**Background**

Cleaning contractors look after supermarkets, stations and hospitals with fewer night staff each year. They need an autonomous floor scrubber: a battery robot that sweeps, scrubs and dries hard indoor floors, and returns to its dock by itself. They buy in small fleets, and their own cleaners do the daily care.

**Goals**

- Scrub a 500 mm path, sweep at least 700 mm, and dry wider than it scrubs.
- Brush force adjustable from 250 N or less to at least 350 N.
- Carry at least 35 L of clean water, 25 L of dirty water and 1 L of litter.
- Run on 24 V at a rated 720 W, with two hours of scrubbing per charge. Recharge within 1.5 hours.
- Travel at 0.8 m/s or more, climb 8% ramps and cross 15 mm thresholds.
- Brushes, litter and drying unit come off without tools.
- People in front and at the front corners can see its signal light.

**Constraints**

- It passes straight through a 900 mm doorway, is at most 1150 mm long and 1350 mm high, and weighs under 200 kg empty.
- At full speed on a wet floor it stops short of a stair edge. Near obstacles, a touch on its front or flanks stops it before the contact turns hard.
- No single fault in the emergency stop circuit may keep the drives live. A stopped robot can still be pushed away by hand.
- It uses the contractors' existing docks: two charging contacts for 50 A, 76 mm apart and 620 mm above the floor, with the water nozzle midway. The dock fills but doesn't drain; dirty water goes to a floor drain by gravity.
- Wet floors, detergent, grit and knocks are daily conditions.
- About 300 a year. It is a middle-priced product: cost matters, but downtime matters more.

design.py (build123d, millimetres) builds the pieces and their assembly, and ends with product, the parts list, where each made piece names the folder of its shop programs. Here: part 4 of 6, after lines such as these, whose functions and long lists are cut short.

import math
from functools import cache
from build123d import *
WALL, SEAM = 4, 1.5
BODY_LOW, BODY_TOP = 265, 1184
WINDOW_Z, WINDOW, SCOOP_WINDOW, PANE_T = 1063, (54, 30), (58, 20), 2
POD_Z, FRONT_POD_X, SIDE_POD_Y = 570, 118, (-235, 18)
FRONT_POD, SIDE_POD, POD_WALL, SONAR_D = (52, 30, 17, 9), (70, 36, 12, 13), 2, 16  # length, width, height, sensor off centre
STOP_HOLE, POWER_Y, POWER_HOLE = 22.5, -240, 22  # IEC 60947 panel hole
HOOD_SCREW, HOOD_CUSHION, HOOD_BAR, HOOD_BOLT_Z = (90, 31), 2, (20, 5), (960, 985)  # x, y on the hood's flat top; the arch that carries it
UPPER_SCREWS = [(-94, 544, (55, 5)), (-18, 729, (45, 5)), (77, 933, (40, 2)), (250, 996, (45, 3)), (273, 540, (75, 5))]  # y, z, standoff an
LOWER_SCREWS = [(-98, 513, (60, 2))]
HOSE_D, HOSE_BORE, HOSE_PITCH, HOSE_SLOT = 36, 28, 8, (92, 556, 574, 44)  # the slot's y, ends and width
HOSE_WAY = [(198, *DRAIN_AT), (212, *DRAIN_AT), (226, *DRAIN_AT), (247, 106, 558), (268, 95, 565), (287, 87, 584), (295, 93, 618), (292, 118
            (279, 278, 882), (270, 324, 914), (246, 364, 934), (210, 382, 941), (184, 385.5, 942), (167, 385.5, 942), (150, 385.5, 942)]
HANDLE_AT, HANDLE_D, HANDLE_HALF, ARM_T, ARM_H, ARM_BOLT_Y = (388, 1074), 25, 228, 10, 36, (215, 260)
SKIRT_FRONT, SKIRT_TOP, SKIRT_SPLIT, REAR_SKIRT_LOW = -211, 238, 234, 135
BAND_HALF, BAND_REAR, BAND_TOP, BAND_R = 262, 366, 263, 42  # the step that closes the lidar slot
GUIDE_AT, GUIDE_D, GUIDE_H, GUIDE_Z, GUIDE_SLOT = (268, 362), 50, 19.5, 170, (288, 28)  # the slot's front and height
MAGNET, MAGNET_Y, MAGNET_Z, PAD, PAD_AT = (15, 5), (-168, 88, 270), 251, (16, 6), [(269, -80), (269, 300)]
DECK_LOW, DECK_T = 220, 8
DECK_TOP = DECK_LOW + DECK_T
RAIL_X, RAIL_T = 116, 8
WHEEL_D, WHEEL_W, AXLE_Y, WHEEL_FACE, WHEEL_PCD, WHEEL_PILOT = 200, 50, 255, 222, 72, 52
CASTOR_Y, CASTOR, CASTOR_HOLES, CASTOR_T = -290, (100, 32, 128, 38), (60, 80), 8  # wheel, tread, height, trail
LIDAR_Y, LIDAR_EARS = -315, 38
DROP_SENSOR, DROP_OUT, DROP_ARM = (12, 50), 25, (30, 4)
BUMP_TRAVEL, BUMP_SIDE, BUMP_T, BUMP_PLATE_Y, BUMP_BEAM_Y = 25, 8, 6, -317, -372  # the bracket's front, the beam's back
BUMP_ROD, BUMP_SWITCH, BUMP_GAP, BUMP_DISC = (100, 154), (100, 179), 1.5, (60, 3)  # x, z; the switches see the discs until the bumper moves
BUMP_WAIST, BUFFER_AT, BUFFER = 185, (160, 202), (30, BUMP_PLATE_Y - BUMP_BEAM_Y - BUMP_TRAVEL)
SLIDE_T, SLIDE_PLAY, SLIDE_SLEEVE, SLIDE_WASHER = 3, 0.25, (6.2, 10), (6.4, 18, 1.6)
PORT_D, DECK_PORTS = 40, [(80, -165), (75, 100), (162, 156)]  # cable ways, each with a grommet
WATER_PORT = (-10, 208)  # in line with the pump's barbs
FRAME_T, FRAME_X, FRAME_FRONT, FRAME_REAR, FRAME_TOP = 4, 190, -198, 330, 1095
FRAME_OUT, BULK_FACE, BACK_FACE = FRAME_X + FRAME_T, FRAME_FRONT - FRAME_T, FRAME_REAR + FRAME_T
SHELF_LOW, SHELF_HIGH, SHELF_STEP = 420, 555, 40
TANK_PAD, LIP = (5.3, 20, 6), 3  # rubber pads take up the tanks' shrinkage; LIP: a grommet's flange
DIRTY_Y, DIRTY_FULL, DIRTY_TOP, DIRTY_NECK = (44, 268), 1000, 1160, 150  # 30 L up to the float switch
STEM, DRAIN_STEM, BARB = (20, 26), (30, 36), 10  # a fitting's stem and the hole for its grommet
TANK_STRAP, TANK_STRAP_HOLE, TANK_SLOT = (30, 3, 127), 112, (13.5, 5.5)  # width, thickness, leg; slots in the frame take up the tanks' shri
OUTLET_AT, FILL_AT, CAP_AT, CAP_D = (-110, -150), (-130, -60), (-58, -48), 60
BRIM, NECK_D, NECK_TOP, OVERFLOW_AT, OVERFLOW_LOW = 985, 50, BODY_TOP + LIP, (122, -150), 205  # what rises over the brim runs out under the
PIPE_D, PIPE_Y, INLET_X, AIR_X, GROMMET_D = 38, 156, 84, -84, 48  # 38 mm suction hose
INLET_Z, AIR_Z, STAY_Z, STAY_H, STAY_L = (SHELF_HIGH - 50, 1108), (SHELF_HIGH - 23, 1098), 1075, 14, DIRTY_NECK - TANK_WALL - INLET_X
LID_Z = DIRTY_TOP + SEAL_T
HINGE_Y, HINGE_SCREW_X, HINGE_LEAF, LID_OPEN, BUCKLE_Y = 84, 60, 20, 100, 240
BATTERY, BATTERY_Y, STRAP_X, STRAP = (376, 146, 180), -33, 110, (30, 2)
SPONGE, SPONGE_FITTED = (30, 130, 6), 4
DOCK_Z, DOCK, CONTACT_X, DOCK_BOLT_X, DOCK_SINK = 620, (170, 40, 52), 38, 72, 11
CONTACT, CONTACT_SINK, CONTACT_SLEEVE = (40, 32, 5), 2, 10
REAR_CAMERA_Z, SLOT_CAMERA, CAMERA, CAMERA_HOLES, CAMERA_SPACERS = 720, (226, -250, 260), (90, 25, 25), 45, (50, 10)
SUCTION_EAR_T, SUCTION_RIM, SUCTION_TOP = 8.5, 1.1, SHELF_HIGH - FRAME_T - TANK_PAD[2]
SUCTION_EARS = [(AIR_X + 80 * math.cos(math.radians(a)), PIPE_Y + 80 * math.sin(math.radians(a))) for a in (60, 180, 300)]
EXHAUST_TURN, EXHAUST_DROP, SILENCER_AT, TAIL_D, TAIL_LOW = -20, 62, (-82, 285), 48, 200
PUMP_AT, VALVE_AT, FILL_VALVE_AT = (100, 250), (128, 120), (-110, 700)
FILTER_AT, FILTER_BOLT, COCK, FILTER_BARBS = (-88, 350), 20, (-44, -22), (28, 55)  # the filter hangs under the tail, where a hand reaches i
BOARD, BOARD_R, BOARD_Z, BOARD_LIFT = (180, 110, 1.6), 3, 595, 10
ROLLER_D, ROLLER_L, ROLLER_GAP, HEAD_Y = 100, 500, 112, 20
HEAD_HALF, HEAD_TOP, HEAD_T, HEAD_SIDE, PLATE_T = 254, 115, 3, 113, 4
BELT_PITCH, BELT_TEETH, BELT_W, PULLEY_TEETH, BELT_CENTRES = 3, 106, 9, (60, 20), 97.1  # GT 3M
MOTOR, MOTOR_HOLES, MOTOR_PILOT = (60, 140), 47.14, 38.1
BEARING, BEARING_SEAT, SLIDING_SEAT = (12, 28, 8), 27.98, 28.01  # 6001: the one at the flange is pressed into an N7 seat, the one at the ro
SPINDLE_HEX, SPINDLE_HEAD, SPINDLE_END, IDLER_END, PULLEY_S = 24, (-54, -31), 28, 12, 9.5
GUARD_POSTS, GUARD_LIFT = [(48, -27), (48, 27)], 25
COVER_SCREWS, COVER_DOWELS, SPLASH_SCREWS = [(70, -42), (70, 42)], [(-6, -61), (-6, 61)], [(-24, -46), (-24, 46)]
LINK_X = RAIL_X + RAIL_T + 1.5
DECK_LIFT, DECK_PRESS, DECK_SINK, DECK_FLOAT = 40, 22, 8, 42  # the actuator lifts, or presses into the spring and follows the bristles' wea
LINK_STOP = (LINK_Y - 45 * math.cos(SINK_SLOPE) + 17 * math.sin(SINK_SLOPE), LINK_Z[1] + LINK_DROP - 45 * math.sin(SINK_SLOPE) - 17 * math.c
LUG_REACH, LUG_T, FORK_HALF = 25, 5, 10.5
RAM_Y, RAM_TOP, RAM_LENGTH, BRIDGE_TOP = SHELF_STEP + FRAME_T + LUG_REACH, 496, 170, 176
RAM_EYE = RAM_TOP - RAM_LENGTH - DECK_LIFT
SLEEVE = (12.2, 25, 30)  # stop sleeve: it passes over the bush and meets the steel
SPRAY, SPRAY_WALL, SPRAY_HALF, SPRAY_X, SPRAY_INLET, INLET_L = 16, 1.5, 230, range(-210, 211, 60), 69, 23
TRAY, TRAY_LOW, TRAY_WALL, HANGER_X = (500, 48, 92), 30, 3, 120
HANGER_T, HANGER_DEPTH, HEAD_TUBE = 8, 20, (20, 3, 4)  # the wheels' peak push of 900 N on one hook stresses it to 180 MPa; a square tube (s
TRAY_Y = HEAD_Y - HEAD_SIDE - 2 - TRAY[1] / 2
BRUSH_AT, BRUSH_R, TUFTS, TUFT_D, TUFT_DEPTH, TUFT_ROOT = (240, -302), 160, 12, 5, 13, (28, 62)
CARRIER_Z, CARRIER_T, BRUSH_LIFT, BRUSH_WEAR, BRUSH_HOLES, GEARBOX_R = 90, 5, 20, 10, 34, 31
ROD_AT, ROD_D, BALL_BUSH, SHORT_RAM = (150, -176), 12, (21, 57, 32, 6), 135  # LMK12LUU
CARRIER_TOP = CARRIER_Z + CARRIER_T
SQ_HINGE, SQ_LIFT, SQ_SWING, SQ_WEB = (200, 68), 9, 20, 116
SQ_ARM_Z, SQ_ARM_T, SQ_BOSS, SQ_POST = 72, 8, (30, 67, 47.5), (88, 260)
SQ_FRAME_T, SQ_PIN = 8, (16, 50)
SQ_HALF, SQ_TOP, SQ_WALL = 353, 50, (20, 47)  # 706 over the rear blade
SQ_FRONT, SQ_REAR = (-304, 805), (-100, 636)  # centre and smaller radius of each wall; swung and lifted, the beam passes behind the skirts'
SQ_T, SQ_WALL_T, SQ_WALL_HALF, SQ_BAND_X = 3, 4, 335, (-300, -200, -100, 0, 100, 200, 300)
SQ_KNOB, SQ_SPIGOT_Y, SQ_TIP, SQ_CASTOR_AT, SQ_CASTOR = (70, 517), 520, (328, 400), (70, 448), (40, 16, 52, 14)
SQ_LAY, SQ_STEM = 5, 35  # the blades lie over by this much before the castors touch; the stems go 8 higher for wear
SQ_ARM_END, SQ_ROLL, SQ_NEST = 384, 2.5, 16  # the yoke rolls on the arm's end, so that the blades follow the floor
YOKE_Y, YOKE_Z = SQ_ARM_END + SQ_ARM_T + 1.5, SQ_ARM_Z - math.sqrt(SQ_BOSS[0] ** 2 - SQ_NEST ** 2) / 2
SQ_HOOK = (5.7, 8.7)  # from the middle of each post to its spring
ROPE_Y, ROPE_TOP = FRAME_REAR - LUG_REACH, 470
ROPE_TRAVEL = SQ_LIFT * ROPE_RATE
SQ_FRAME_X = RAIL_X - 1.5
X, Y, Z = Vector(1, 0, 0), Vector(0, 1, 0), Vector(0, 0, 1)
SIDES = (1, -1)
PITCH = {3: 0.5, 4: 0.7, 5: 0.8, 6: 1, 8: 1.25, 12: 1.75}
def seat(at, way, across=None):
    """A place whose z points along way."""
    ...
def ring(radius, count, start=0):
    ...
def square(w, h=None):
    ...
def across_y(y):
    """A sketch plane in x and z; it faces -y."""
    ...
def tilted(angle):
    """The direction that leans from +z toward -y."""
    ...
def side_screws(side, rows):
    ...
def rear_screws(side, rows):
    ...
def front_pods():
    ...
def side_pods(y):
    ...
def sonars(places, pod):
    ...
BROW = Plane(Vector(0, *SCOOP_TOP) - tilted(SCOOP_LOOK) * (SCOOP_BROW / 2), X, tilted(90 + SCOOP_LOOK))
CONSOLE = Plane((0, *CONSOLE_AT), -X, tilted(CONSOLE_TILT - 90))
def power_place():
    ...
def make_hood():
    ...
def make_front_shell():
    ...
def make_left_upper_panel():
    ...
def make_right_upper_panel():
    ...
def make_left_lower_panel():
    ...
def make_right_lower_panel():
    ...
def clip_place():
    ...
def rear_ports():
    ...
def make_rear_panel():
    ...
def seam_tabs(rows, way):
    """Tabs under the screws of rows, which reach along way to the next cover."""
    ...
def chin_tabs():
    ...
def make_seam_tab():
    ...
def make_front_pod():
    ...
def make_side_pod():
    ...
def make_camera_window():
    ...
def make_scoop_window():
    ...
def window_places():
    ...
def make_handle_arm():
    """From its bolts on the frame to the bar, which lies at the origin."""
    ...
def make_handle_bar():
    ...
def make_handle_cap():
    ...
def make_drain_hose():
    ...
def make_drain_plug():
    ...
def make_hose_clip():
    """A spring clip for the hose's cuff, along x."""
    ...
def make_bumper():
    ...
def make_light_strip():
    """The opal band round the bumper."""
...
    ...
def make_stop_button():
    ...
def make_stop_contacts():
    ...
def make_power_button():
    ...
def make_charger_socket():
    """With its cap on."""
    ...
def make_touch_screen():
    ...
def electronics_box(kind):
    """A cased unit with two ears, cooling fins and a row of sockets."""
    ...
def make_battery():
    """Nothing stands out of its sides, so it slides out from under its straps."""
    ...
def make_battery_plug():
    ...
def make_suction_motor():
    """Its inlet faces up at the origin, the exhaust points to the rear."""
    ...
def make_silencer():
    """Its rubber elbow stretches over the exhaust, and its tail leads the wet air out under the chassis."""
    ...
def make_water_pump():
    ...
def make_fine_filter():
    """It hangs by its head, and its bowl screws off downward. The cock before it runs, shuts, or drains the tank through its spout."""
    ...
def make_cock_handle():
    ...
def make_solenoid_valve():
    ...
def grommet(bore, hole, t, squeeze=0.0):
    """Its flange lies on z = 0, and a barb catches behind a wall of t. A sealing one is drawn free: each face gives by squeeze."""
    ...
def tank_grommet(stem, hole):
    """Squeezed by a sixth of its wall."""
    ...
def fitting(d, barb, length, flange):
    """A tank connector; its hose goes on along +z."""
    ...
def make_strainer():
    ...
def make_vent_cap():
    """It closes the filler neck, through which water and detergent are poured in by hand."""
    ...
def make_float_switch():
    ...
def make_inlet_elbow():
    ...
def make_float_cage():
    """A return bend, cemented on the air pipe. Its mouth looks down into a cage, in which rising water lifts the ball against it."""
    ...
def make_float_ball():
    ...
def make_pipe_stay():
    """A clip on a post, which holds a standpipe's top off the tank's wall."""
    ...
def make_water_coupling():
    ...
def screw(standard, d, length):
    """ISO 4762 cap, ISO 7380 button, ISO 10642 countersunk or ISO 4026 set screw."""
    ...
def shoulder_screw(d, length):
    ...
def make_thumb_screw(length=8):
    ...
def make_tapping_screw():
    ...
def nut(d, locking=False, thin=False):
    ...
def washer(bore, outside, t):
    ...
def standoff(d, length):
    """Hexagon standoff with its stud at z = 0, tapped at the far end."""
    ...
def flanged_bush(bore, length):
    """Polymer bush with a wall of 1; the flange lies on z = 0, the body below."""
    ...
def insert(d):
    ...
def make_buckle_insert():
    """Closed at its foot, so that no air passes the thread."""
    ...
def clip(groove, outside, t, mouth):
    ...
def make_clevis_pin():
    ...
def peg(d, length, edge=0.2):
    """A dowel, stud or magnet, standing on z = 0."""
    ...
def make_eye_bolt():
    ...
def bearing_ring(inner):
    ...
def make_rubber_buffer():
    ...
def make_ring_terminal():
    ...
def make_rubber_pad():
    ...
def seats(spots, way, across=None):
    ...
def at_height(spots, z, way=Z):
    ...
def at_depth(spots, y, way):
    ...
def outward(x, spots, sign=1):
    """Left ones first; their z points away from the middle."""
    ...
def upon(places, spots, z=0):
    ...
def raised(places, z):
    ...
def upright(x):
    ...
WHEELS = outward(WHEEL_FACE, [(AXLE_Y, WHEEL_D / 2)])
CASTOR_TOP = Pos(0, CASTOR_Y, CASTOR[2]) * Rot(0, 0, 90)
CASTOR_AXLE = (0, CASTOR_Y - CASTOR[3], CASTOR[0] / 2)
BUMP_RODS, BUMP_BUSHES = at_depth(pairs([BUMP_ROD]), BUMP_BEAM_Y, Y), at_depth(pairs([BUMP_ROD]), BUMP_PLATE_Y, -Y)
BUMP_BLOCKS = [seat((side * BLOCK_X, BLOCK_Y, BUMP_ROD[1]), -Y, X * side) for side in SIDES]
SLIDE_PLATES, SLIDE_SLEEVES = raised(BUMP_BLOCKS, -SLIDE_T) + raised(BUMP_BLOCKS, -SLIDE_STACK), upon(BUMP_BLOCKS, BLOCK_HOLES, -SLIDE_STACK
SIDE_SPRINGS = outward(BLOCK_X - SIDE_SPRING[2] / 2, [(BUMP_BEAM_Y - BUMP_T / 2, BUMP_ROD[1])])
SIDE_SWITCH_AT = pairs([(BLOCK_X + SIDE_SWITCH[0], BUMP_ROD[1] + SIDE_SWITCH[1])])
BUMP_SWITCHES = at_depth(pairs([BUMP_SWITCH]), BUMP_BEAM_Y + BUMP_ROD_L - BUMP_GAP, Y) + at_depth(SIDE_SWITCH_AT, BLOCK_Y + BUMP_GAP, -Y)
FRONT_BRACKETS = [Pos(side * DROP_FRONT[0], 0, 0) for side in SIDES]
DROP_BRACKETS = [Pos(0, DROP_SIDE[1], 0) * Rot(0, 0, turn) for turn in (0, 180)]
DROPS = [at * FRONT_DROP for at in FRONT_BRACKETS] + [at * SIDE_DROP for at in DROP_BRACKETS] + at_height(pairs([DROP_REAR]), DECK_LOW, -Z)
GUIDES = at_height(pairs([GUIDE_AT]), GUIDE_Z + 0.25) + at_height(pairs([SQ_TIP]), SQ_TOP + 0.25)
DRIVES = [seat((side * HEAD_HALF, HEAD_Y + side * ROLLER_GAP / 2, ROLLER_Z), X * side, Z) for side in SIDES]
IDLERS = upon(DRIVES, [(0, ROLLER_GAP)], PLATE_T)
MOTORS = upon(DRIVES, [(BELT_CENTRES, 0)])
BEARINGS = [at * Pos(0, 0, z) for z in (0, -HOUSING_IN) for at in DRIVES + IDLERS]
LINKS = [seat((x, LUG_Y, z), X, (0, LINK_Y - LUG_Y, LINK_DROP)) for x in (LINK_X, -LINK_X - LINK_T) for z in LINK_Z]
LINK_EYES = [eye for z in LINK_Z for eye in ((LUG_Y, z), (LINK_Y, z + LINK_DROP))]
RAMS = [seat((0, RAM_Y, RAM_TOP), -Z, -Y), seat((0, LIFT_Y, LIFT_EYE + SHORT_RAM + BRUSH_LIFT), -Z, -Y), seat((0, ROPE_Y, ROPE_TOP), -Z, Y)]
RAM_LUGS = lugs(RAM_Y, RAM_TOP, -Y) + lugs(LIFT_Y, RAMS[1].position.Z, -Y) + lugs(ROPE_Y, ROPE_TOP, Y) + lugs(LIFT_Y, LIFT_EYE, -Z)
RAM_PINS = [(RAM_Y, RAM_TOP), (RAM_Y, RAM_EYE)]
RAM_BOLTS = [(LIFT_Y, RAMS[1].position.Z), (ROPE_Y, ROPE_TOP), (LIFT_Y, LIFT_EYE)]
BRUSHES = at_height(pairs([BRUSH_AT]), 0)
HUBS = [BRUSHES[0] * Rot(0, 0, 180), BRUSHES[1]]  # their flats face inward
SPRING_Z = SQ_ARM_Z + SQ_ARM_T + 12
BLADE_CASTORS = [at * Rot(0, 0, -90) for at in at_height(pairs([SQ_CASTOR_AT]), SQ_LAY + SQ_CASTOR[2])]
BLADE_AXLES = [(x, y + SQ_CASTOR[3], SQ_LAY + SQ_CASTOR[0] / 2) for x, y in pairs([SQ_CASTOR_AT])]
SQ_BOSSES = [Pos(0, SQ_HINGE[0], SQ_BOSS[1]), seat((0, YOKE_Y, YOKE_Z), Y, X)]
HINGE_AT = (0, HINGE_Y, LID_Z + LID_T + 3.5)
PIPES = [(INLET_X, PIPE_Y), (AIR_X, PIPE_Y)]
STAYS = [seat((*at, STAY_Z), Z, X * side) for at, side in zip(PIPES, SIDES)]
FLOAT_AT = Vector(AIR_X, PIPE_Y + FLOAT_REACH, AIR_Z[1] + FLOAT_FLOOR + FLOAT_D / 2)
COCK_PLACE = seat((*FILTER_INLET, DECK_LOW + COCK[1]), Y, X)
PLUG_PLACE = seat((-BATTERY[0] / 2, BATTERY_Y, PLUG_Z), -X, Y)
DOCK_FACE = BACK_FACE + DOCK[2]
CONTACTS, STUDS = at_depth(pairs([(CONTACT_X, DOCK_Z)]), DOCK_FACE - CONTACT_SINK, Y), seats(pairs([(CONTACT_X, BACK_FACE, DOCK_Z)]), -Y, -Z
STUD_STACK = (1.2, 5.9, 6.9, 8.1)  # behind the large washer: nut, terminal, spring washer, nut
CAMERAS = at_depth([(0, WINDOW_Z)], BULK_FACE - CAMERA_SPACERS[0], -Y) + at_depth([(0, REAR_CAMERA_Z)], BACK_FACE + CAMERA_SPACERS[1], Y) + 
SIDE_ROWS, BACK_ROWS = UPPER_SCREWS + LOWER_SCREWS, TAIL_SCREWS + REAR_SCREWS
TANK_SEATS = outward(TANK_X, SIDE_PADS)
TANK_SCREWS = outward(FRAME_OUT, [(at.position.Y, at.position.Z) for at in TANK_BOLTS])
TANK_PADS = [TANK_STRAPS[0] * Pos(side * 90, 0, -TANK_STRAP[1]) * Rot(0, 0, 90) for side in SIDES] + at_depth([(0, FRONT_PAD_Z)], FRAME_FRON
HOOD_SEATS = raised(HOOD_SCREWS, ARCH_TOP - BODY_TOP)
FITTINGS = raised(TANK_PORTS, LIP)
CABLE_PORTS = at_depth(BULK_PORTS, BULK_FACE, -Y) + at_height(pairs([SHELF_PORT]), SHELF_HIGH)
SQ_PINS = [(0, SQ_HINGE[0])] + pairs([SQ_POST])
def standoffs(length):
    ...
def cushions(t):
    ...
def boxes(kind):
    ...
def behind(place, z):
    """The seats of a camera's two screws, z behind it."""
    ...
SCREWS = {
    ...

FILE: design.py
    "Guard screw": ("ISO7380", 4, 8, upon(DRIVES, GUARD_POSTS, PLATE_T + GUARD_LIFT + 1.5)),
    "Splash screw": ("ISO7380", 4, 8, upon(IDLERS, SPLASH_SCREWS, PLATE_T + 3)),
    "Bush screw": ("ISO4762", 4, 12, at_height(BUSH_BOLT_AT, DECK_LOW - BALL_BUSH[3], -Z) + at_depth(BUMP_BOLT_AT, BUMP_PLATE_Y - BALL_BUSH[3], -Y)),
    "Rod screw": ("ISO4762", 6, 16, at_height(pairs([ROD_AT]), CARRIER_Z, -Z) + at_depth(pairs([BUMP_ROD]), BEAM_FACE, -Y)),
    "Rod stop screw": ("ISO4762", 6, 10, at_height(pairs([ROD_AT]), CARRIER_TOP + ROD_L + 1.6) + raised(BUMP_RODS, BUMP_ROD_L + BUMP_DISC[1])),
    "Brush motor screw": ("ISO7380", 5, 12, [at * Rot(180, 0, 0) for at in upon(BRUSHES, square(BRUSH_HOLES), CARRIER_Z)]),
    "Front band screw": ("ISO7380", 4, 10, band_screws(SQ_FRONT, -5, -1)),
    "Rear band screw": ("ISO7380", 4, 10, band_screws(SQ_REAR, SQ_WALL_T + 6, 1))}

# Shoulder screws: the shoulder's diameter and length, and the seats of their heads
PIVOTS = {
    "Guide roller pin": (10, 50, at_height(pairs([GUIDE_AT]), GUIDE_Z, -Z)),
    "Link pin": (10, 10, outward(RAIL_X + RAIL_T + 10, LINK_EYES)),
    "Link stop": (10, 10, outward(RAIL_X + RAIL_T + 10, [LINK_STOP])),
    "Lift frame pin": (10, 10, outward(SQ_FRAME_X + 10, [SQ_HINGE])),
    "Swing pin": (*SQ_PIN, at_height(SQ_PINS[:1], SQ_WEB - SQ_PIN[1], -Z)),
    "Yoke pin": (*SQ_PIN, at_depth([(0, YOKE_Z)], SQ_ARM_END + SQ_ARM_T + SQ_PIN[1], Y)),
    "Stop post": (*SQ_PIN, at_height(SQ_PINS[1:], SQ_WEB - SQ_PIN[1], -Z)),
    "Spring post": (10, 25, at_height([(0, SQ_POST[1])], SQ_ARM_Z + SQ_ARM_T + 25)),
    "Tip roller pin": (10, 20, at_height(pairs([SQ_TIP]), SQ_TOP + 20)),
    "Buckle pin": (10, 20, raised([BUCKLE_SEAT], 20))}
# Flanged bushes: bore, length, and the seats of their flanges
BUSHES = {
    "Plunger bush": (10, 15, at_height([(0, RAM_Y)], BRIDGE_TOP - 4, -Z)),
    "Link bush": (10, 9, outward(LINK_X, LINK_EYES, -1)),
    "Lift frame bush": (10, 9, outward(RAIL_X, [SQ_HINGE], -1)),
    "Swing bush": (SQ_PIN[0], 17, [at * end for at in SQ_BOSSES for end in (Rot(180, 0, 0), Pos(0, 0, SQ_BOSS[2]))])}


HEADING = Rot(0, 0, -90)  # on the floor it drives toward -x, with its left side toward -y


def on_floor(*vector):
    """A point or direction of the robot, as it stands."""
    return [round(v, 4) + 0 for v in (HEADING * Pos(Vector(*vector))).position]


def copies(piece, places):
    return [HEADING * at * piece for at in places]


def screws(name):
    return copies(screw(*SCREWS[name][:3]), SCREWS[name][3])


def pivots(name):
    return copies(shoulder_screw(*PIVOTS[name][:2]), PIVOTS[name][2])


def bushes(name):
    return copies(flanged_bush(*BUSHES[name][:2]), BUSHES[name][2])


if __name__ == "__main__":
    PODS = [front_pods(), side_pods(SIDE_POD_Y[0]) + side_pods(SIDE_POD_Y[1])]
    SONARS = sonars(PODS[0], FRONT_POD) + sonars(PODS[1], SIDE_POD)
    TABS = seam_tabs(UPPER_SCREWS[:3] + LOWER_SCREWS, -Y) + chin_tabs() + seam_tabs(UPPER_SCREWS[3:4], tilted(17))
    WINDOWS = window_places() + [Location(BROW.offset(-WALL - PANE_T))]
    SCREWS["Panel screw"] = ("ISO10642", 4, 16, [at for side in SIDES for at in side_screws(side, SIDE_ROWS)] + [at for side in SIDES for at in rear_screws(side, BACK_ROWS)])
    TUFT_SEATS = [hub * at for hub in HUBS for at in tuft_places()]
    assembly = Compound(children=[
        HEADING * make_hood(),  # Hood-1
        HEADING * make_front_shell(),  # Front shell-1
        HEADING * make_left_upper_panel(),  # Left upper panel-1
        HEADING * make_right_upper_panel(),  # Right upper panel-1
        HEADING * make_left_lower_panel(),  # Left lower panel-1
        HEADING * make_right_lower_panel(),  # Right lower panel-1
        HEADING * make_rear_panel(),  # Rear panel-1
        *copies(make_seam_tab(), TABS),  # Seam tab
        *copies(make_front_pod(), PODS[0]),  # Front pod
        *copies(make_side_pod(), PODS[1]),  # Side pod
        *copies(make_ultrasonic_sensor(), SONARS),  # Ultrasonic sensor
        *copies(make_camera_window(), WINDOWS[:2]),  # Camera window
        HEADING * WINDOWS[2] * make_scoop_window(),  # Scoop window-1
        HEADING * Pos(0, 0, BODY_TOP) * make_stop_button(),  # Stop button-1
        HEADING * Pos(0, 0, BODY_TOP) * make_stop_contacts(),  # Stop contacts-1
        HEADING * power_place() * make_power_button(),  # Power button-1
        HEADING * rear_ports()[0] * make_power_button(),  # Release button-1
        HEADING * rear_ports()[1] * make_charger_socket(),  # Charger socket-1
        *copies(washer(POWER_HOLE, 26, 4), raised([power_place(), *rear_ports()], -WALL - 5)),  # Button nut
        HEADING * Pos(0, HOOD_SCREW[1], 0) * make_hood_arch(),  # Hood arch-1
        *screws("Arch screw"),  # Arch screw
        *screws("Hood screw"),  # Hood screw
        HEADING * Location(CONSOLE) * make_touch_screen(),  # Touch screen-1
        *copies(standoff(4, 25), standoffs(25)),  # Standoff 25
        *copies(standoff(4, 30), standoffs(30)),  # Standoff 30
        *copies(standoff(4, 40), standoffs(40)),  # Standoff 40
        *copies(standoff(4, 45), standoffs(45)),  # Standoff 45
        *copies(standoff(4, 55), standoffs(55)),  # Standoff 55
        *copies(standoff(4, 60), standoffs(60)),  # Standoff 60
        *copies(standoff(4, 75), standoffs(75)),  # Standoff 75
        *copies(washer(4.2, 10, 2), cushions(2) + HOOD_SEATS),  # Rubber washer 2
        *copies(washer(4.2, 10, 3), cushions(3)),  # Rubber washer 3
        *copies(washer(4.2, 10, 5), cushions(5)),  # Rubber washer 5
        *screws("Panel screw"),  # Panel screw
        *copies(make_handle_arm(), [seat((side * (FRAME_OUT + ARM_T / 2), *HANDLE_AT), X, Y) for side in SIDES]),  # Handle arm
        HEADING * seat((0, *HANDLE_AT), X) * make_handle_bar(),  # Handle bar-1
        *copies(make_handle_cap(), outward(HANDLE_HALF, [HANDLE_AT])),  # Handle cap
        *screws("Handle bolt"),  # Handle bolt
        *copies(nut(8, True), outward(FRAME_X, [(y, HANDLE_AT[1]) for y in ARM_BOLT_Y], -1)),  # Handle nut
        *screws("Handle set screw"),  # Handle set screw
        HEADING * make_drain_hose(),  # Drain hose-1
        HEADING * seat(HOSE_WAY[0], X) * Pos(0, 0, 6) * washer(33.4, 35, 7),  # Hose clamp-1
        HEADING * seat(HOSE_WAY[-1], -X) * make_drain_plug(),  # Drain plug-1
        HEADING * clip_place() * make_hose_clip(),  # Hose clip-1
        HEADING * clip_place() * Pos(0, 0, 2) * make_tapping_screw(),  # Clip screw-1
        HEADING * make_bumper(),  # Bumper-1
        HEADING * make_light_strip(),  # Light strip-1
        HEADING * make_led_strip(),  # LED strip-1
        *copies(make_bumper_block(), BUMP_BLOCKS),  # Bumper block
        HEADING * seat((0, BUMP_BEAM_Y, BUMP_ROD[1]), -Y, X) * make_bumper_beam(),  # Bumper beam-1
        *copies(make_slide_plate(), SLIDE_PLATES),  # Slide plate
        *copies(washer(*SLIDE_SLEEVE, SLIDE_STACK), SLIDE_SLEEVES),  # Slide sleeve
        *copies(washer(*SLIDE_WASHER), raised(SLIDE_SLEEVES, -SLIDE_WASHER[2])),  # Slide washer
        *copies(make_side_spring(), SIDE_SPRINGS),  # Side spring
        *screws("Block screw"),  # Block screw
        *copies(make_bumper_rod(), BUMP_RODS),  # Bumper rod
        *copies(make_stop_disc(), raised(BUMP_RODS, BUMP_ROD_L)),  # Stop disc
        *copies(make_rubber_buffer(), at_depth(pairs([BUFFER_AT]), BUMP_PLATE_Y, -Y)),  # Rubber buffer
        *copies(make_bumper_spring(), BUMP_RODS),  # Bumper spring
        *copies(barrel(8, 50), BUMP_SWITCHES),  # Bumper switch
        *copies(nut(8, thin=True), at_depth(pairs([BUMP_SWITCH]), BUMP_PLATE_Y + BUMP_T, Y) + at_depth(SIDE_SWITCH_AT, BUMP_BEAM_Y, Y)),  # Switch nut
        HEADING * make_left_skirt(),  # Left skirt-1
        HEADING * make_right_skirt(),  # Right skirt-1
        HEADING * make_rear_skirt(),  # Rear skirt-1
        *screws("Skirt screw"),  # Skirt screw
        *copies(peg(*MAGNET), outward(BAND_HALF - WALL - MAGNET[1], [(y, MAGNET_Z) for y in MAGNET_Y])),  # Skirt magnet
        *copies(make_rubber_pad(), at_height(pairs(PAD_AT), SKIRT_TOP - WALL)),  # Skirt pad
        *copies(make_guide_roller(), GUIDES),  # Guide roller
        *pivots("Guide roller pin"),  # Guide roller pin
        *copies(washer(10.2, 15, 30), at_height(pairs([GUIDE_AT]), DECK_LOW - 30)),  # Guide sleeve
        HEADING * Pos(0, 0, DECK_LOW) * make_deck_plate(),  # Deck plate-1
        *copies(make_rail(), [upright(RAIL_X), upright(-RAIL_X - RAIL_T)]),  # Rail
        HEADING * Pos(0, CASTOR_Y, CASTOR[2]) * make_castor_bracket(),  # Castor bracket-1
        HEADING * make_bumper_bracket(),  # Bumper bracket-1
        *copies(make_drop_bracket(), DROP_BRACKETS),  # Drop bracket
        *copies(make_front_drop_bracket(), FRONT_BRACKETS),  # Front drop bracket
        *copies(make_wheel_bracket(), WHEELS),  # Wheel bracket
        *copies(make_hub_motor_stator(), WHEELS),  # Hub motor stator
        *copies(make_hub_motor_rotor(), WHEELS),  # Hub motor rotor
        *copies(make_tyre(), WHEELS),  # Tyre
        *screws("Stator screw"),  # Stator screw
        *screws("Wheel bolt"),  # Wheel bolt
        HEADING * CASTOR_TOP * make_castor_plate(),  # Castor plate-1
        HEADING * CASTOR_TOP * make_castor_fork(),  # Castor fork-1
        HEADING * seat(CASTOR_AXLE, X) * make_castor_wheel(),  # Castor wheel-1
        *screws("Castor screw"),  # Castor screw
        HEADING * Pos(0, LIDAR_Y, DECK_TOP) * make_lidar(),  # Lidar-1
        *screws("Lidar screw"),  # Lidar screw
        *copies(barrel(*DROP_SENSOR), raised(DROPS, DROP_OUT)),  # Drop sensor
        *copies(nut(12, thin=True), DROPS),  # Drop sensor nut
        HEADING * Pos(0, BATTERY_Y, DECK_TOP) * make_battery(),  # Battery-1
        HEADING * PLUG_PLACE * make_battery_plug(),  # Battery plug-1
        *copies(make_battery_strap(), at_height(pairs([(STRAP_X, BATTERY_Y)]), DECK_TOP)),  # Battery strap
        *copies(make_battery_pad(), at_height(pairs([(STRAP_X, BATTERY_Y)]), DECK_TOP + BATTERY[2] + SPONGE_FITTED)),  # Battery pad
        *screws("Strap screw"),  # Strap screw
        *screws("Battery stop screw"),  # Battery stop screw
        *copies(grommet(PORT_D - 8, PORT_D, DECK_T), at_height(pairs(DECK_PORTS) + [WATER_PORT], DECK_TOP)),  # Deck grommet
        *copies(grommet(PORT_D - 8, PORT_D, FRAME_T), CABLE_PORTS),  # Frame grommet
        HEADING * Pos(*PUMP_AT, DECK_TOP) * make_water_pump(),  # Water pump-1
        HEADING * Pos(*FILTER_AT, DECK_LOW) * make_fine_filter(),  # Fine filter-1
        HEADING * COCK_PLACE * make_cock_handle(),  # Cock handle-1
        *screws("Filter screw"),  # Filter screw
        *copies(make_solenoid_valve(), at_height([VALVE_AT], DECK_TOP) + at_depth([FILL_VALVE_AT], FRAME_REAR, -Y)),  # Solenoid valve
        *screws("Pump screw"),  # Pump screw
        *screws("Valve screw"),  # Valve screw
        HEADING * make_left_frame(),  # Left frame-1
        HEADING * make_right_frame(),  # Right frame-1
        HEADING * Location(across_y(FRAME_FRONT)) * make_bulkhead(),  # Bulkhead-1
        HEADING * Location(across_y(BACK_FACE)) * make_back_plate(),  # Back plate-1
        HEADING * make_shelf(),  # Shelf-1
        *copies(make_actuator_lug(), RAM_LUGS),  # Actuator lug
        *screws("Frame bolt"),  # Frame bolt
        HEADING * RAMS[0] * actuator_case(RAM_LENGTH, DECK_LIFT + DECK_PRESS + DECK_SINK),  # Deck actuator case-1
        HEADING * RAMS[0] * Pos(0, 0, DECK_LIFT) * actuator_rod(RAM_LENGTH),  # Deck actuator rod-1
        *copies(actuator_case(SHORT_RAM, BRUSH_LIFT + BRUSH_WEAR), RAMS[1:]),  # Short actuator case
        *copies(actuator_rod(SHORT_RAM), [RAMS[1] * Pos(0, 0, BRUSH_LIFT), RAMS[2] * Pos(0, 0, ROPE_TRAVEL)]),  # Short actuator rod
        *copies(make_clevis_pin(), outward(16, RAM_PINS)[:2]),  # Clevis pin
        *copies(clip(5, 11, 0.7, 4.1), [at * Rot(0, 0, 180) for at in outward(16.2, RAM_PINS)[2:]]),  # E-clip
        *screws("Actuator bolt"),  # Actuator bolt
        *copies(nut(6, True), outward(FORK_HALF + LUG_T, RAM_BOLTS)[3:]),  # Actuator nut
        HEADING * Pos(AIR_X, PIPE_Y, SUCTION_TOP) * make_suction_motor(),  # Suction motor-1
        HEADING * Pos(*SILENCER_AT, SUCTION_TOP - EXHAUST_DROP) * Rot(0, 0, EXHAUST_TURN) * make_silencer(),  # Silencer-1
        HEADING * Pos(AIR_X, PIPE_Y, SUCTION_TOP + SUCTION_RIM) * washer(PIPE_D + 1, 58, 8),  # Suction gasket-1
        *copies(peg(5, 25), at_height(SUCTION_EARS, SHELF_HIGH, -Z)),  # Suction motor stud
        *copies(nut(5, True), at_height(SUCTION_EARS, SUCTION_TOP - SUCTION_EAR_T, -Z)),  # Suction motor nut
        *copies(electronics_box("computer"), boxes("computer")),  # Computer
        *copies(electronics_box("converter"), boxes("converter")),  # Converter
        *copies(electronics_box("wheel drive"), boxes("wheel drive")),  # Wheel drive
        *copies(electronics_box("motor drive"), boxes("motor drive")),  # Motor drive
        *copies(electronics_box("contactor"), boxes("contactor")),  # Contactor
        *copies(electronics_box("precharge"), boxes("precharge")),  # Precharge unit
        *copies(electronics_box("safety relay"), boxes("safety relay")),  # Safety relay
        *copies(electronics_box("fuse"), boxes("fuse")),  # Main fuse
        *copies(electronics_box("bus"), boxes("bus")),  # Distribution block
        *copies(electronics_box("logic fuse"), boxes("logic fuse")),  # Logic fuse
        *copies(electronics_box("charge diode"), boxes("charge diode")),  # Charge diode
        *screws("Unit screw"),  # Unit screw
        HEADING * seat((0, BULK_FACE - BOARD_LIFT, BOARD_Z), -Y, X) * make_controller_board(),  # Controller board-1
        *copies(standoff(3, BOARD_LIFT), at_depth(BOARD_BOLT_AT, BULK_FACE, -Y)),  # Board standoff
        *screws("Board screw"),  # Board screw
        *copies(make_depth_camera(), CAMERAS),  # Depth camera
        HEADING * make_camera_bracket(),  # Camera bracket-1
        *copies(make_slot_bracket(), CAMERAS[2:4]),  # Slot bracket
        *copies(washer(3.2, 8, CAMERA_SPACERS[0]), behind(CAMERAS[0], 0)),  # Upper camera spacer
        *copies(washer(3.2, 8, CAMERA_SPACERS[1]), behind(CAMERAS[1], 0)),  # Rear camera spacer
        *screws("Upper camera screw"),  # Upper camera screw
        *screws("Rear camera screw"),  # Rear camera screw
        *screws("Slot camera screw"),  # Slot camera screw
        HEADING * seat((0, BACK_FACE, DOCK_Z), Y, X) * make_dock_block(),  # Dock block-1
        *copies(make_charging_contact(), CONTACTS),  # Charging contact
        *copies(washer(5.3, CONTACT_SLEEVE, DOCK[2] - CONTACT_SINK), raised(CONTACTS, CONTACT_SINK - DOCK[2])),  # Contact sleeve
        HEADING * seat((0, DOCK_FACE, DOCK_Z), Y) * make_water_coupling(),  # Water coupling-1
        HEADING * seat((0, BACK_FACE, DOCK_Z), -Y, X) * nut(16, thin=True),  # Coupling nut-1
        *screws("Dock screw"),  # Dock screw
        *screws("Contact screw"),  # Contact screw
        *copies(washer(5.3, 15, STUD_STACK[0]), STUDS),  # Contact washer
        *copies(nut(5), raised(STUDS, STUD_STACK[0]) + raised(STUDS, STUD_STACK[3])),  # Contact nut
        *copies(make_ring_terminal(), raised(STUDS, STUD_STACK[1])),  # Ring terminal
        *copies(washer(5.1, 9.2, 1.2), raised(STUDS, STUD_STACK[2])),  # Spring washer
        HEADING * make_clean_tank(),  # Clean tank-1
        HEADING * make_recovery_tank(),  # Recovery tank-1
        HEADING * make_neck_collar(),  # Neck collar-1
        *copies(insert(4), LID_SEATS),  # Hinge insert
        HEADING * BUCKLE_SEAT * make_buckle_insert(),  # Buckle insert-1
        *copies(washer(*TANK_PAD), TANK_SEATS + at_height(SUCTION_EARS, SUCTION_TOP)),  # Rubber mount
        *copies(make_tank_strap(), TANK_STRAPS),  # Tank strap
        *copies(make_battery_pad(), TANK_PADS),  # Tank pad
        HEADING * TANK_STRAPS[3] * Pos(0, 0, -TANK_STRAP[1]) * make_strap_cushion(),  # Strap cushion-1
        *copies(washer(5.3, 10, 1), TANK_SCREWS),  # Tank washer
        *screws("Tank screw"),  # Tank screw
        *copies(tank_grommet(*STEM), TANK_PORTS + [OVERFLOW_PORT]),  # Tank grommet
        HEADING * FITTINGS[0] * make_strainer(),  # Strainer-1
        HEADING * FITTINGS[1] * fitting(STEM[0], BARB, 25, 28),  # Fill fitting-1
        *copies(make_float_switch(), FITTINGS[2:]),  # Float switch
        HEADING * Pos(*OVERFLOW_AT, OVERFLOW_LOW) * make_overflow_pipe(),  # Overflow pipe-1
        HEADING * CAP_SEAT * tank_grommet(NECK_D, CAP_D),  # Filler grommet-1
        HEADING * Pos(*CAP_AT, BODY_TOP) * grommet(NECK_D, CAP_D, WALL, 0.3),  # Hood grommet-1
        HEADING * Pos(*CAP_AT, BRIM) * make_filler_neck(),  # Filler neck-1
        HEADING * Pos(*CAP_AT, NECK_TOP) * make_vent_cap(),  # Vent cap-1
        HEADING * DRAIN_PORT * tank_grommet(*DRAIN_STEM),  # Drain grommet-1
        HEADING * DRAIN_PORT * Pos(0, 0, LIP) * fitting(DRAIN_STEM[0], HOSE_BORE, 35, 40),  # Drain fitting-1
        *copies(tank_grommet(PIPE_D, GROMMET_D), PIPE_PORTS),  # Pipe grommet
        HEADING * Pos(*PIPES[0], INLET_Z[0]) * make_inlet_pipe(),  # Inlet pipe-1
        HEADING * Pos(*PIPES[1], AIR_Z[0]) * make_air_pipe(),  # Air pipe-1
        HEADING * Pos(*PIPES[0], INLET_Z[1]) * make_inlet_elbow(),  # Inlet elbow-1
        HEADING * Pos(*PIPES[1], AIR_Z[1]) * make_float_cage(),  # Float cage-1
        HEADING * Pos(FLOAT_AT) * make_float_ball(),  # Float ball-1
        *copies(make_pipe_stay(), STAYS),  # Pipe stay
        *copies(washer(6.2, 14, 1.5), STAY_SEATS),  # Sealing washer
        *screws("Stay screw"),  # Stay screw
        HEADING * Pos(0, PIPE_Y, DIRTY_TOP) * make_debris_basket(),  # Debris basket-1
        HEADING * Pos(0, PIPE_Y, LID_Z) * make_tank_cover(),  # Tank cover-1
        HEADING * Pos(0, PIPE_Y, LID_Z) * make_cover_seal(),  # Cover seal-1
        HEADING * Pos(0, HINGE_Y - 12, DIRTY_TOP) * make_hinge_bar(),  # Hinge bar-1
        HEADING * Pos(HINGE_AT) * hinge_leaf(-1),  # Fixed hinge leaf-1
        HEADING * Pos(HINGE_AT) * hinge_leaf(1),  # Moving hinge leaf-1
        *screws("Hinge screw"),  # Hinge screw
        *screws("Cover screw"),  # Cover screw
        HEADING * BUCKLE_SEAT * make_cover_buckle(),  # Cover buckle-1
        HEADING * BUCKLE_SEAT * Pos(0, 0, 19.5) * washer(10.5, 20, 0.5),  # Wave washer-1
        *pivots("Buckle pin"),  # Buckle pin
        HEADING * Pos(0, HEAD_Y, 0) * make_roller_housing(),  # Roller housing-1
        HEADING * Pos(0, HEAD_Y - HEAD_SIDE + HEAD_T + HEAD_TUBE[0] / 2, HEAD_TOP + HEAD_TUBE[0] / 2) * make_housing_tube(),  # Housing tube-1
        *copies(make_end_plate(), DRIVES),  # End plate
        *copies(make_deck_lug(), [upright(RAIL_X), upright(-RAIL_X - RAIL_T)]),  # Deck lug
        HEADING * Pos(0, RAM_Y, BRIDGE_TOP) * make_lift_bridge(),  # Lift bridge-1
        HEADING * Pos(0, HEAD_Y, HEAD_TOP) * make_spray_bar(),  # Spray bar-1
        *copies(make_spray_cap(), outward(SPRAY_HALF, [(HEAD_Y, HEAD_TOP + SPRAY / 2)])),  # Spray cap
        HEADING * seat((SPRAY_INLET, HEAD_Y + SPRAY / 2, HEAD_TOP + SPRAY / 2), Y) * make_spray_inlet(),  # Spray inlet-1

        HEADING * DEFLECTOR_PLACE * make_litter_deflector(),  # Litter deflector-1
        *copies(make_tray_hanger(), [upright(side * HANGER_X) for side in SIDES]),  # Tray hanger
        HEADING * Pos(0, TRAY_Y, TRAY_LOW) * make_litter_tray(),  # Litter tray-1
        *copies(make_end_cover(), IDLERS),  # End cover
        *copies(peg(5, 10), upon(IDLERS, COVER_DOWELS, -PLATE_T)),  # Cover dowel
        *copies(make_thumb_screw(), upon(IDLERS, COVER_SCREWS, PLATE_T)),  # Thumb screw
        *copies(make_splash_skirt(), raised(IDLERS, PLATE_T)),  # Splash skirt
        *screws("Splash screw"),  # Splash screw
        *copies(make_bearing_housing(), DRIVES + IDLERS),  # Bearing housing
        *screws("Housing screw"),  # Housing screw
        *copies(bearing_ring(False), BEARINGS),  # Outer ring
        *copies(bearing_ring(True), BEARINGS),  # Inner ring
        *copies(make_drive_spindle(), DRIVES),  # Drive spindle
        *copies(make_idler_spindle(), IDLERS),  # Idler spindle
        *copies(clip(11.5, 16, 1, 2), raised(DRIVES + IDLERS, HOUSING_TOP)),  # Circlip
        *copies(make_roller_brush(), raised(DRIVES, -HEAD_HALF)),  # Roller brush
        *copies(make_roller_motor_case(), MOTORS),  # Roller motor case
        *copies(make_roller_motor_rotor(), MOTORS),  # Roller motor rotor
        *screws("Roller motor screw"),  # Roller motor screw
        *copies(pulley(0, BEARING[0]), raised(DRIVES, PULLEY_S)),  # Roller pulley
        *copies(pulley(1, 8), raised(MOTORS, PULLEY_S)),  # Motor pulley
        *screws("Pulley set screw"),  # Pulley set screw
        *copies(make_timing_belt(), raised(DRIVES, PULLEY_S + 2)),  # Timing belt
        *copies(standoff(4, GUARD_LIFT), upon(DRIVES, GUARD_POSTS, PLATE_T)),  # Guard standoff
        *copies(make_belt_guard(), raised(DRIVES, PLATE_T + GUARD_LIFT)),  # Belt guard
        *screws("Guard screw"),  # Guard screw
        *copies(make_deck_link(), LINKS),  # Deck link
        *bushes("Link bush"),  # Link bush
        *pivots("Link pin"),  # Link pin
        *pivots("Link stop"),  # Link stop
        HEADING * Pos(0, RAM_Y, RAM_EYE) * make_deck_plunger(),  # Deck plunger-1
        HEADING * Pos(0, RAM_Y, BRIDGE_TOP) * make_deck_spring(),  # Deck spring-1
        *bushes("Plunger bush"),  # Plunger bush
        HEADING * Pos(0, RAM_Y, BRIDGE_TOP) * washer(*SLEEVE),  # Plunger sleeve-1
        HEADING * Pos(0, RAM_Y, RAM_EYE - PLUNGER_END - 1.6) * washer(8.4, 16, 1.6),  # Plunger washer-1
        HEADING * seat((0, RAM_Y, RAM_EYE - PLUNGER_END - 1.6), -Z) * nut(8, True),  # Plunger nut-1
        HEADING * Pos(0, 0, CARRIER_Z) * make_brush_carrier(),  # Brush carrier-1
        *copies(make_guide_rod(), at_height(pairs([ROD_AT]), CARRIER_TOP)),  # Guide rod
        *screws("Rod screw"),  # Rod screw
        *copies(washer(6.4, 18, 1.6), at_height(pairs([ROD_AT]), CARRIER_TOP + ROD_L)),  # Rod stop washer
        *screws("Rod stop screw"),  # Rod stop screw
        *copies(make_ball_bush(), at_height(pairs([ROD_AT]), DECK_LOW, -Z) + BUMP_BUSHES),  # Ball bush
        *screws("Bush screw"),  # Bush screw
        *copies(make_brush_motor_case(), raised(BRUSHES, CARRIER_TOP)),  # Brush motor case
        *copies(make_brush_motor_shaft(), raised(HUBS, CARRIER_TOP)),  # Brush motor shaft
        *screws("Brush motor screw"),  # Brush motor screw
        *copies(make_brush_hub(), HUBS),  # Brush hub
        *copies(washer(*HUB_WASHER), at_height(pairs([BRUSH_AT]), HUB_LOW - HUB_WASHER[2])),  # Hub washer
        *copies(make_thumb_screw(20), at_height(pairs([BRUSH_AT]), HUB_LOW - HUB_WASHER[2], -Z)),  # Hub screw
        *copies(make_bristle_tuft(), TUFT_SEATS),  # Bristle tuft
        HEADING * make_lift_frame(),  # Lift frame-1
        *bushes("Lift frame bush"),  # Lift frame bush
        *pivots("Lift frame pin"),  # Lift frame pin
        HEADING * Pos(0, ROPE_Y, SQ_WEB + SQ_FRAME_T) * make_eye_bolt(),  # Eye bolt-1
        *pivots("Stop post"),  # Stop post
        *pivots("Swing pin"),  # Swing pin
        *copies(nut(12, thin=True), at_height(SQ_PINS, SQ_WEB + SQ_FRAME_T) + at_depth([(0, YOKE_Z)], SQ_ARM_END, -Y)),  # Post nut
        HEADING * Pos(0, 0, SQ_ARM_Z) * make_swing_arm(),  # Swing arm-1
        HEADING * seat((0, SQ_ARM_END + SQ_ARM_T, YOKE_Z), -Y, X) * make_arm_head(),  # Arm head-1
        HEADING * Pos(0, 0, SQ_ARM_Z) * make_squeegee_yoke(),  # Squeegee yoke-1
        *pivots("Yoke pin"),  # Yoke pin
        *copies(make_swing_boss(), SQ_BOSSES),  # Swing boss
        *bushes("Swing bush"),  # Swing bush
        *pivots("Spring post"),  # Spring post
        *copies(make_centring_spring(), outward(SQ_HOOK[0], [(SQ_POST[1], SPRING_Z)])),  # Centring spring
        *copies(make_blade_castor_stem(), BLADE_CASTORS),  # Blade castor stem
        *copies(castor_fork(SQ_CASTOR, 26, 6), BLADE_CASTORS),  # Blade castor fork
        *copies(castor_wheel(SQ_CASTOR), seats(BLADE_AXLES, X)),  # Blade castor wheel
        *copies(nut(8), at_height(pairs([SQ_CASTOR_AT]), SQ_ARM_Z, -Z) + at_height(pairs([SQ_CASTOR_AT]), SQ_ARM_Z + SQ_ARM_T)),  # Castor nut
        HEADING * Pos(0, 0, SQ_WALL[1]) * make_squeegee_top(),  # Squeegee top-1
        HEADING * make_front_wall(),  # Front wall-1
        HEADING * make_rear_wall(),  # Rear wall-1
        HEADING * Pos(0, SQ_SPIGOT_Y, SQ_TOP) * make_squeegee_spigot(),  # Squeegee spigot-1
        *copies(make_squeegee_post(), at_height(pairs([SQ_KNOB]), SQ_TOP)),  # Squeegee post
        *copies(make_star_knob(), at_height(pairs([SQ_KNOB]), SQ_ARM_Z + SQ_ARM_T)),  # Star knob
        HEADING * make_front_blade(),  # Front blade-1
        HEADING * make_rear_blade(),  # Rear blade-1
        HEADING * make_front_band(),  # Front band-1
        HEADING * make_rear_band(),  # Rear band-1
        *screws("Front band screw"),  # Front band screw
        *screws("Rear band screw"),  # Rear band screw
        *pivots("Tip roller pin"),  # Tip roller pin
        *copies(nut(8, True), at_height(pairs([SQ_TIP]), SQ_WALL[1], -Z)),  # Tip roller nut
    ])

    # ============================================================ Product
    def each(name, *numbers):
        return [f"{name}-{k}" for k in numbers or (1,)]

    def upto(name, last, first=1):
        return each(name, *range(first, last + 1))

    def ones(*names, k=1):
        return [f"{name}-{k}" for name in names]

    def made(material, finish, *names, **more):
        return {name: {"folder": name.lower().replace(" ", "_"), "material": material, "finish": finish, **more} for name in names}

    def bought(what, material, finish, *names, **more):
        """The parts of one unit, each with its grams."""
        return {name: {"bought": what, "material": material, "finish": finish, "grams": grams, **more} for name, grams in zip(names[::2], names[1::2])}

    def thread(d, start, end, male=False, pitch=None):
        return {"male": male, "d": d, "pitch": pitch or PITCH[d], "from": list(start), "to": list(end)}

    def tapped(d, spots, z0, z1):
        return [thread(d, (u, v, z0), (u, v, z1)) for u, v in spots]

    def spacer(name, d, length):
        return bought(f"hexagon standoff M{d} x {length}, male-female, stud 6", "stainless steel 303", STEEL, name, round(length * d * d / 55, 1),
                      threads=[thread(d, (0, 0, 0), (0, 0, -6), True), thread(d, (0, 0, length), (0, 0, max(length - 12, 3)))])

    WHITE, GREY, BLACK, STEEL, PAINT = "#dcdcde plastic", "#7c7e8a plastic", "black plastic", "stainless steel", "black paint"
    HUB_MOTOR = "hub motor wheel 200 x 50, 24 V 300 W, with encoder and spring brake"
    ROLLER_MOTOR = "brushless motor NEMA 24, 60 x 140, 24 V 330 W, 3000 rpm, Hall sensors, IP65"
    PACK = "LiFePO4 battery 25.6 V 60 Ah, with protection board, thermistors, and a 120 A plug with CAN contacts"
    FILTER = "water filter, 80 mesh, with three-way stop cock, 10 mm barbs"
    LOCKED = ("Wheel bolt", "Stator screw", "Castor screw", "Frame bolt", "Strap screw", "Battery stop screw", "Pump screw", "Valve screw", "Unit screw", "Handle set screw", "Housing screw", "Roller motor screw",
              "Pulley set screw", "Guard screw", "Splash screw", "Bush screw", "Rod screw", "Rod stop screw", "Brush motor screw", "Guide roller pin", "Link pin", "Link stop", "Lift frame pin",
              "Spring post", "Buckle pin", "Filter screw", "Tank screw", "Stay screw", "Arch screw", "Block screw")

    def locked(name):
        return " thread lock" if name in LOCKED else ""

    pieces = {
        **made("ABS", GREY, "Hood", "Bumper", "Left skirt", "Right skirt", "Rear skirt"),
        **made("ABS", WHITE, "Front shell", "Left upper panel", "Right upper panel", "Left lower panel", "Right lower panel", "Rear panel", "Seam tab", "Front pod", "Side pod"),
        **made("acrylic", "white plastic", "Light strip"),
        **made("acrylic", BLACK, "Camera window", "Scoop window"),
        **made("acrylic", "#55575f plastic", "Tank cover"),
        **made("mild steel S235", PAINT, "Deck plate", "Rail", "Castor bracket", "Bumper bracket", "Wheel bracket", "Left frame", "Right frame", "Bulkhead", "Back plate", "Shelf", "Actuator lug",
               "Battery strap", "Camera bracket", "Brush carrier", "Lift frame", "Swing arm", "Swing boss", "Arm head", "Squeegee yoke", "Stop disc", "Drop bracket", "Front drop bracket", "Slot bracket", "Tank strap", "Hood arch"),
        **made("stainless steel 304", STEEL, "Roller housing", "Housing tube", "End plate", "End cover", "Deck lug", "Deck link", "Lift bridge", "Spray bar", "Spray cap", "Litter deflector", "Tray hanger", "Belt guard", "Debris basket",
               "Squeegee top", "Front wall", "Rear wall", "Front band", "Rear band", "Squeegee spigot", "Squeegee post", "Bumper beam"),
        **made("stainless steel 303", STEEL, "Drive spindle", "Idler spindle"),
        **made("stainless steel 303", STEEL, "Deck plunger", threads=[thread(8, (0, 0, -PLUNGER_END), (0, 0, -PLUNGER_TIP), True)]),
        **made("hardened shaft steel", "chrome", "Guide rod", "Bumper rod"),
        **made("spring steel", "zinc steel", "Deck spring", "Bumper spring", "Side spring", "Centring spring"),
        **made("aluminium 6061-T6", "aluminium", "Handle arm", "Handle bar", "Bearing housing", "Bumper block"),
        **made("brass C260", "nickel", "Charging contact"),
        **made("acetal (POM)", "white plastic", "Guide roller"),
        **made("aluminium 6061-T6", PAINT, "Brush hub"),
        **made("acetal (POM)", BLACK, "Dock block", "Hinge bar", "Slide plate"),
        **made("PA12", BLACK, "Cover buckle"),
        **made("HDPE", "#8c8e96 plastic", "Clean tank", "Recovery tank"),
        **made("LDPE", BLACK, "Litter tray"),
        **made("PVC", "grey plastic", "Inlet pipe", "Air pipe", "Filler neck", "Overflow pipe"),
        **made("rubber NR", "#8a3a2a rubber", "Front blade", "Rear blade"),
        **made("rubber NR", "black rubber", "Splash skirt"),
        **made("foam", "black rubber", "Cover seal", "Neck collar"),
        **bought(HUB_MOTOR, "mild steel S235", "steel", "Hub motor stator", 3600, threads=tapped(8, ring(WHEEL_PCD / 2, 4, 45), 0, 9.5)),
        **bought(HUB_MOTOR, "aluminium A380", PAINT, "Hub motor rotor", 1900),
        **bought(HUB_MOTOR, "rubber", "black rubber", "Tyre", 650),
        **bought("swivel castor 100 x 32, plate 80 x 60, 200 kg", "mild steel S235", "blackened steel", "Castor plate", 260, "Castor fork", 480),
        **bought("swivel castor 100 x 32, plate 80 x 60, 200 kg", "PA6", BLACK, "Castor wheel", 240),
        **bought("stem castor 40 x 16, M8 x 35", "stainless steel 304", STEEL, "Blade castor stem", 28, threads=[thread(8, (0, 0, 0), (0, 0, SQ_STEM), True)]),
        **bought("stem castor 40 x 16, M8 x 35", "stainless steel 304", STEEL, "Blade castor fork", 27),
        **bought("stem castor 40 x 16, M8 x 35", "PA6", "grey plastic", "Blade castor wheel", 18),
        **bought(ROLLER_MOTOR, "aluminium 6061-T6", PAINT, "Roller motor case", 1350, threads=tapped(5, square(MOTOR_HOLES), 0, -10)),
        **bought(ROLLER_MOTOR, "steel C45", "steel", "Roller motor rotor", 550),
        **bought("worm gear motor 24 V 48 W, 80 rpm, 4 N m, IP54, shaft end tapped M4", "aluminium A380", PAINT, "Brush motor case", 850, threads=tapped(5, square(BRUSH_HOLES), 0, 10)),
        **bought("worm gear motor 24 V 48 W, 80 rpm, 4 N m, IP54, shaft end tapped M4", "steel C45", "steel", "Brush motor shaft", 150, threads=[thread(4, (0, 0, -30), (0, 0, -18))]),
        **bought("linear actuator 24 V 25 W, 750 N, stroke 70, self-locking, end switches, potentiometer", "aluminium 6061-T6", "aluminium", "Deck actuator case", 740, "Deck actuator rod", 140),
        **bought("linear actuator 24 V 25 W, 750 N, stroke 30, self-locking, end switches, potentiometer", "aluminium 6061-T6", "aluminium", "Short actuator case", 675, "Short actuator rod", 105),
        **bought("timing pulley GT 3M, 60 teeth, 9 wide, bore 12", "aluminium 6061-T6", "aluminium", "Roller pulley", 88, threads=[thread(4, (6, 0, BELT_W + 6.5), (12, 0, BELT_W + 6.5))]),
        **bought("timing pulley GT 3M, 20 teeth, 9 wide, bore 8", "aluminium 6061-T6", "aluminium", "Motor pulley", 13, threads=[thread(4, (4, 0, BELT_W + 6.5), (10, 0, BELT_W + 6.5))]),
        **bought("timing belt 318-3MGT-9", "rubber CR", "black rubber", "Timing belt", 7),
        **bought("roller brush 100 x 500, nylon bristles, hexagon drive 24", "PA6", "#2a2a30 plastic", "Roller brush", 1150),
        **bought("bristle tuft 5 x 158, nylon", "PA6", BLACK, "Bristle tuft", 3),
        **bought("flanged linear ball bush LMK12LUU, stainless, with wipers", "stainless steel 420", "steel", "Ball bush", 120),
        **bought(PACK, "ABS", BLACK, "Battery", 15000, "Battery plug", 90),
        **bought("bypass suction motor, brushless, 24 V 450 W, 18 kPa, 2.1 m3/min", "aluminium A380", PAINT, "Suction motor", 2400),
        **bought("exhaust silencer 38 with elbow and tail, rubber body, foam lined", "rubber EPDM", "black rubber", "Silencer", 320),
        **bought("diaphragm pump 24 V 25 W, 2 L/min", "PP", BLACK, "Water pump", 620),
        **bought(FILTER, "PP", "white plastic", "Fine filter", 210, threads=tapped(6, pairs([(FILTER_BOLT, 0)]), 0, -11)),
        **bought(FILTER, "PP", "red plastic", "Cock handle", 5),
        **bought("weld-on hose barb 10 x 23", "stainless steel 304", STEEL, "Spray inlet", 8),
        **bought("solenoid water valve 24 V 5 W, normally shut, 10 mm barbs", "PP", BLACK, "Solenoid valve", 130),
        **bought("tank outlet with strainer, 20 mm push-in, 10 mm barb", "PP", "white plastic", "Strainer", 60),
        **bought("tank connector, 20 mm push-in, 10 mm barb", "PP", BLACK, "Fill fitting", 9),
        **bought("tank connector, 30 mm push-in, 28 mm barb", "PP", BLACK, "Drain fitting", 14),
        **bought("vented bung 46", "TPE", GREY, "Vent cap", 13),
        **bought("float switch 24 V, 20 mm push-in", "PP", "white plastic", "Float switch", 20),
        **bought("pipe grommet 38 x 48", "rubber EPDM", "black rubber", "Pipe grommet", 16),
        **bought("pipe grommet 50 x 60, 7 mm wall", "rubber EPDM", "black rubber", "Filler grommet", 17),
        **bought("pipe grommet 50 x 60, 4 mm wall", "rubber EPDM", "black rubber", "Hood grommet", 14),
        **bought("stand-off pipe clip 38, post tapped M6", "PP", BLACK, "Pipe stay", 8, threads=[thread(6, (STAY_L, 0, 0), (STAY_L - 12, 0, 0))]),
        **bought("sealing washer 6.2 x 14 x 1.5", "PA6", "white plastic", "Sealing washer", 0.2),
        **bought("rubber buffer 30 x 30, stud M8 x 20", "rubber NR", "black rubber", "Rubber buffer", 38, threads=[thread(8, (0, 0, 0), (0, 0, -20), True)]),
        **bought("EPDM sponge D-profile 30 x 20, self-adhesive", "foam", "black rubber", "Strap cushion", 20),
        **bought("tank grommet 20 x 26, 7 mm wall", "rubber EPDM", "black rubber", "Tank grommet", 6),
        **bought("tank grommet 30 x 36, 7 mm wall", "rubber EPDM", "black rubber", "Drain grommet", 9),
        **bought("cable grommet for a 40 mm hole, 8 mm panel", "rubber EPDM", "black rubber", "Deck grommet", 10),
        **bought("cable grommet for a 40 mm hole, 4 mm panel", "rubber EPDM", "black rubber", "Frame grommet", 8),
        **bought("EPDM sponge ring 39 x 58 x 8, self-adhesive", "foam", "black rubber", "Suction gasket", 2),
        **bought("EPDM sponge strip 30 x 6, self-adhesive", "foam", "black rubber", "Battery pad", 4, "Tank pad", 4),
        **bought("rubber washer 5.3 x 20 x 6, self-adhesive", "rubber EPDM", "black rubber", "Rubber mount", 2),
        **bought("closed heat-set insert M8, 11 x 17, knurled", "brass C360", "brass", "Buckle insert", 7, threads=[thread(8, (0, 0, 0), (0, 0, -15))]),
        **bought("wave washer 10.5 x 20, light, 60 N at 0.5", "spring steel", STEEL, "Wave washer", 0.4, flexible=True),
        **bought("pipe elbow 38, 90 degrees", "PVC", "grey plastic", "Inlet elbow", 60),
        **bought("float shut-off with return bend and ball 42, for 38 pipe", "PVC", BLACK, "Float cage", 85),
        **bought("float shut-off with return bend and ball 42, for 38 pipe", "PP", "white plastic", "Float ball", 6),
        **bought("docking coupling with check valve, M16 x 1.5, 10 mm barb", "acetal (POM)", BLACK, "Water coupling", 18, threads=[thread(16, (0, 0, 5 - DOCK[2]), (0, 0, -DOCK[2] - 10), True, 1.5)]),
        **bought("corrugated drain hose 28 x 36, with cuffs", "TPE", BLACK, "Drain hose", 210),
        **bought("ear hose clamp 34 x 7", "stainless steel 304", STEEL, "Hose clamp", 5, flexible=True),
        **bought("drain hose plug 28", "TPE", BLACK, "Drain plug", 18),
        **bought("spring clip for 34 mm hose", "PA6", BLACK, "Hose clip", 5),
        **bought("ribbed tube end cap 25 x 2", "PP", "#c8c8cc plastic", "Handle cap", 11),
        **bought("stop hinge 160 x 40, opens 100 degrees", "stainless steel 304", STEEL, "Fixed hinge leaf", 70, "Moving hinge leaf", 65),
        **bought("star knob 48, M8 x 20", "PA6-GF30", BLACK, "Star knob", 32, threads=[thread(8, (0, 0, 0), (0, 0, -20), True)]),
        **bought("thumb screw M4 x 8, DIN 464", "stainless steel 303", STEEL, "Thumb screw", 8, threads=[thread(4, (0, 0, 0), (0, 0, -8), True)]),
        **bought("thumb screw M4 x 20, DIN 464", "stainless steel 303", STEEL, "Hub screw", 9, threads=[thread(4, (0, 0, 0), (0, 0, -20), True)]),
        **bought("body washer 4.3 x 20 x 1.25", "stainless steel 304", STEEL, "Hub washer", 3),
        **bought("eye bolt M6 x 10", "stainless steel 304", STEEL, "Eye bolt", 14, threads=[thread(6, (0, 0, 0), (0, 0, -10), True)]),
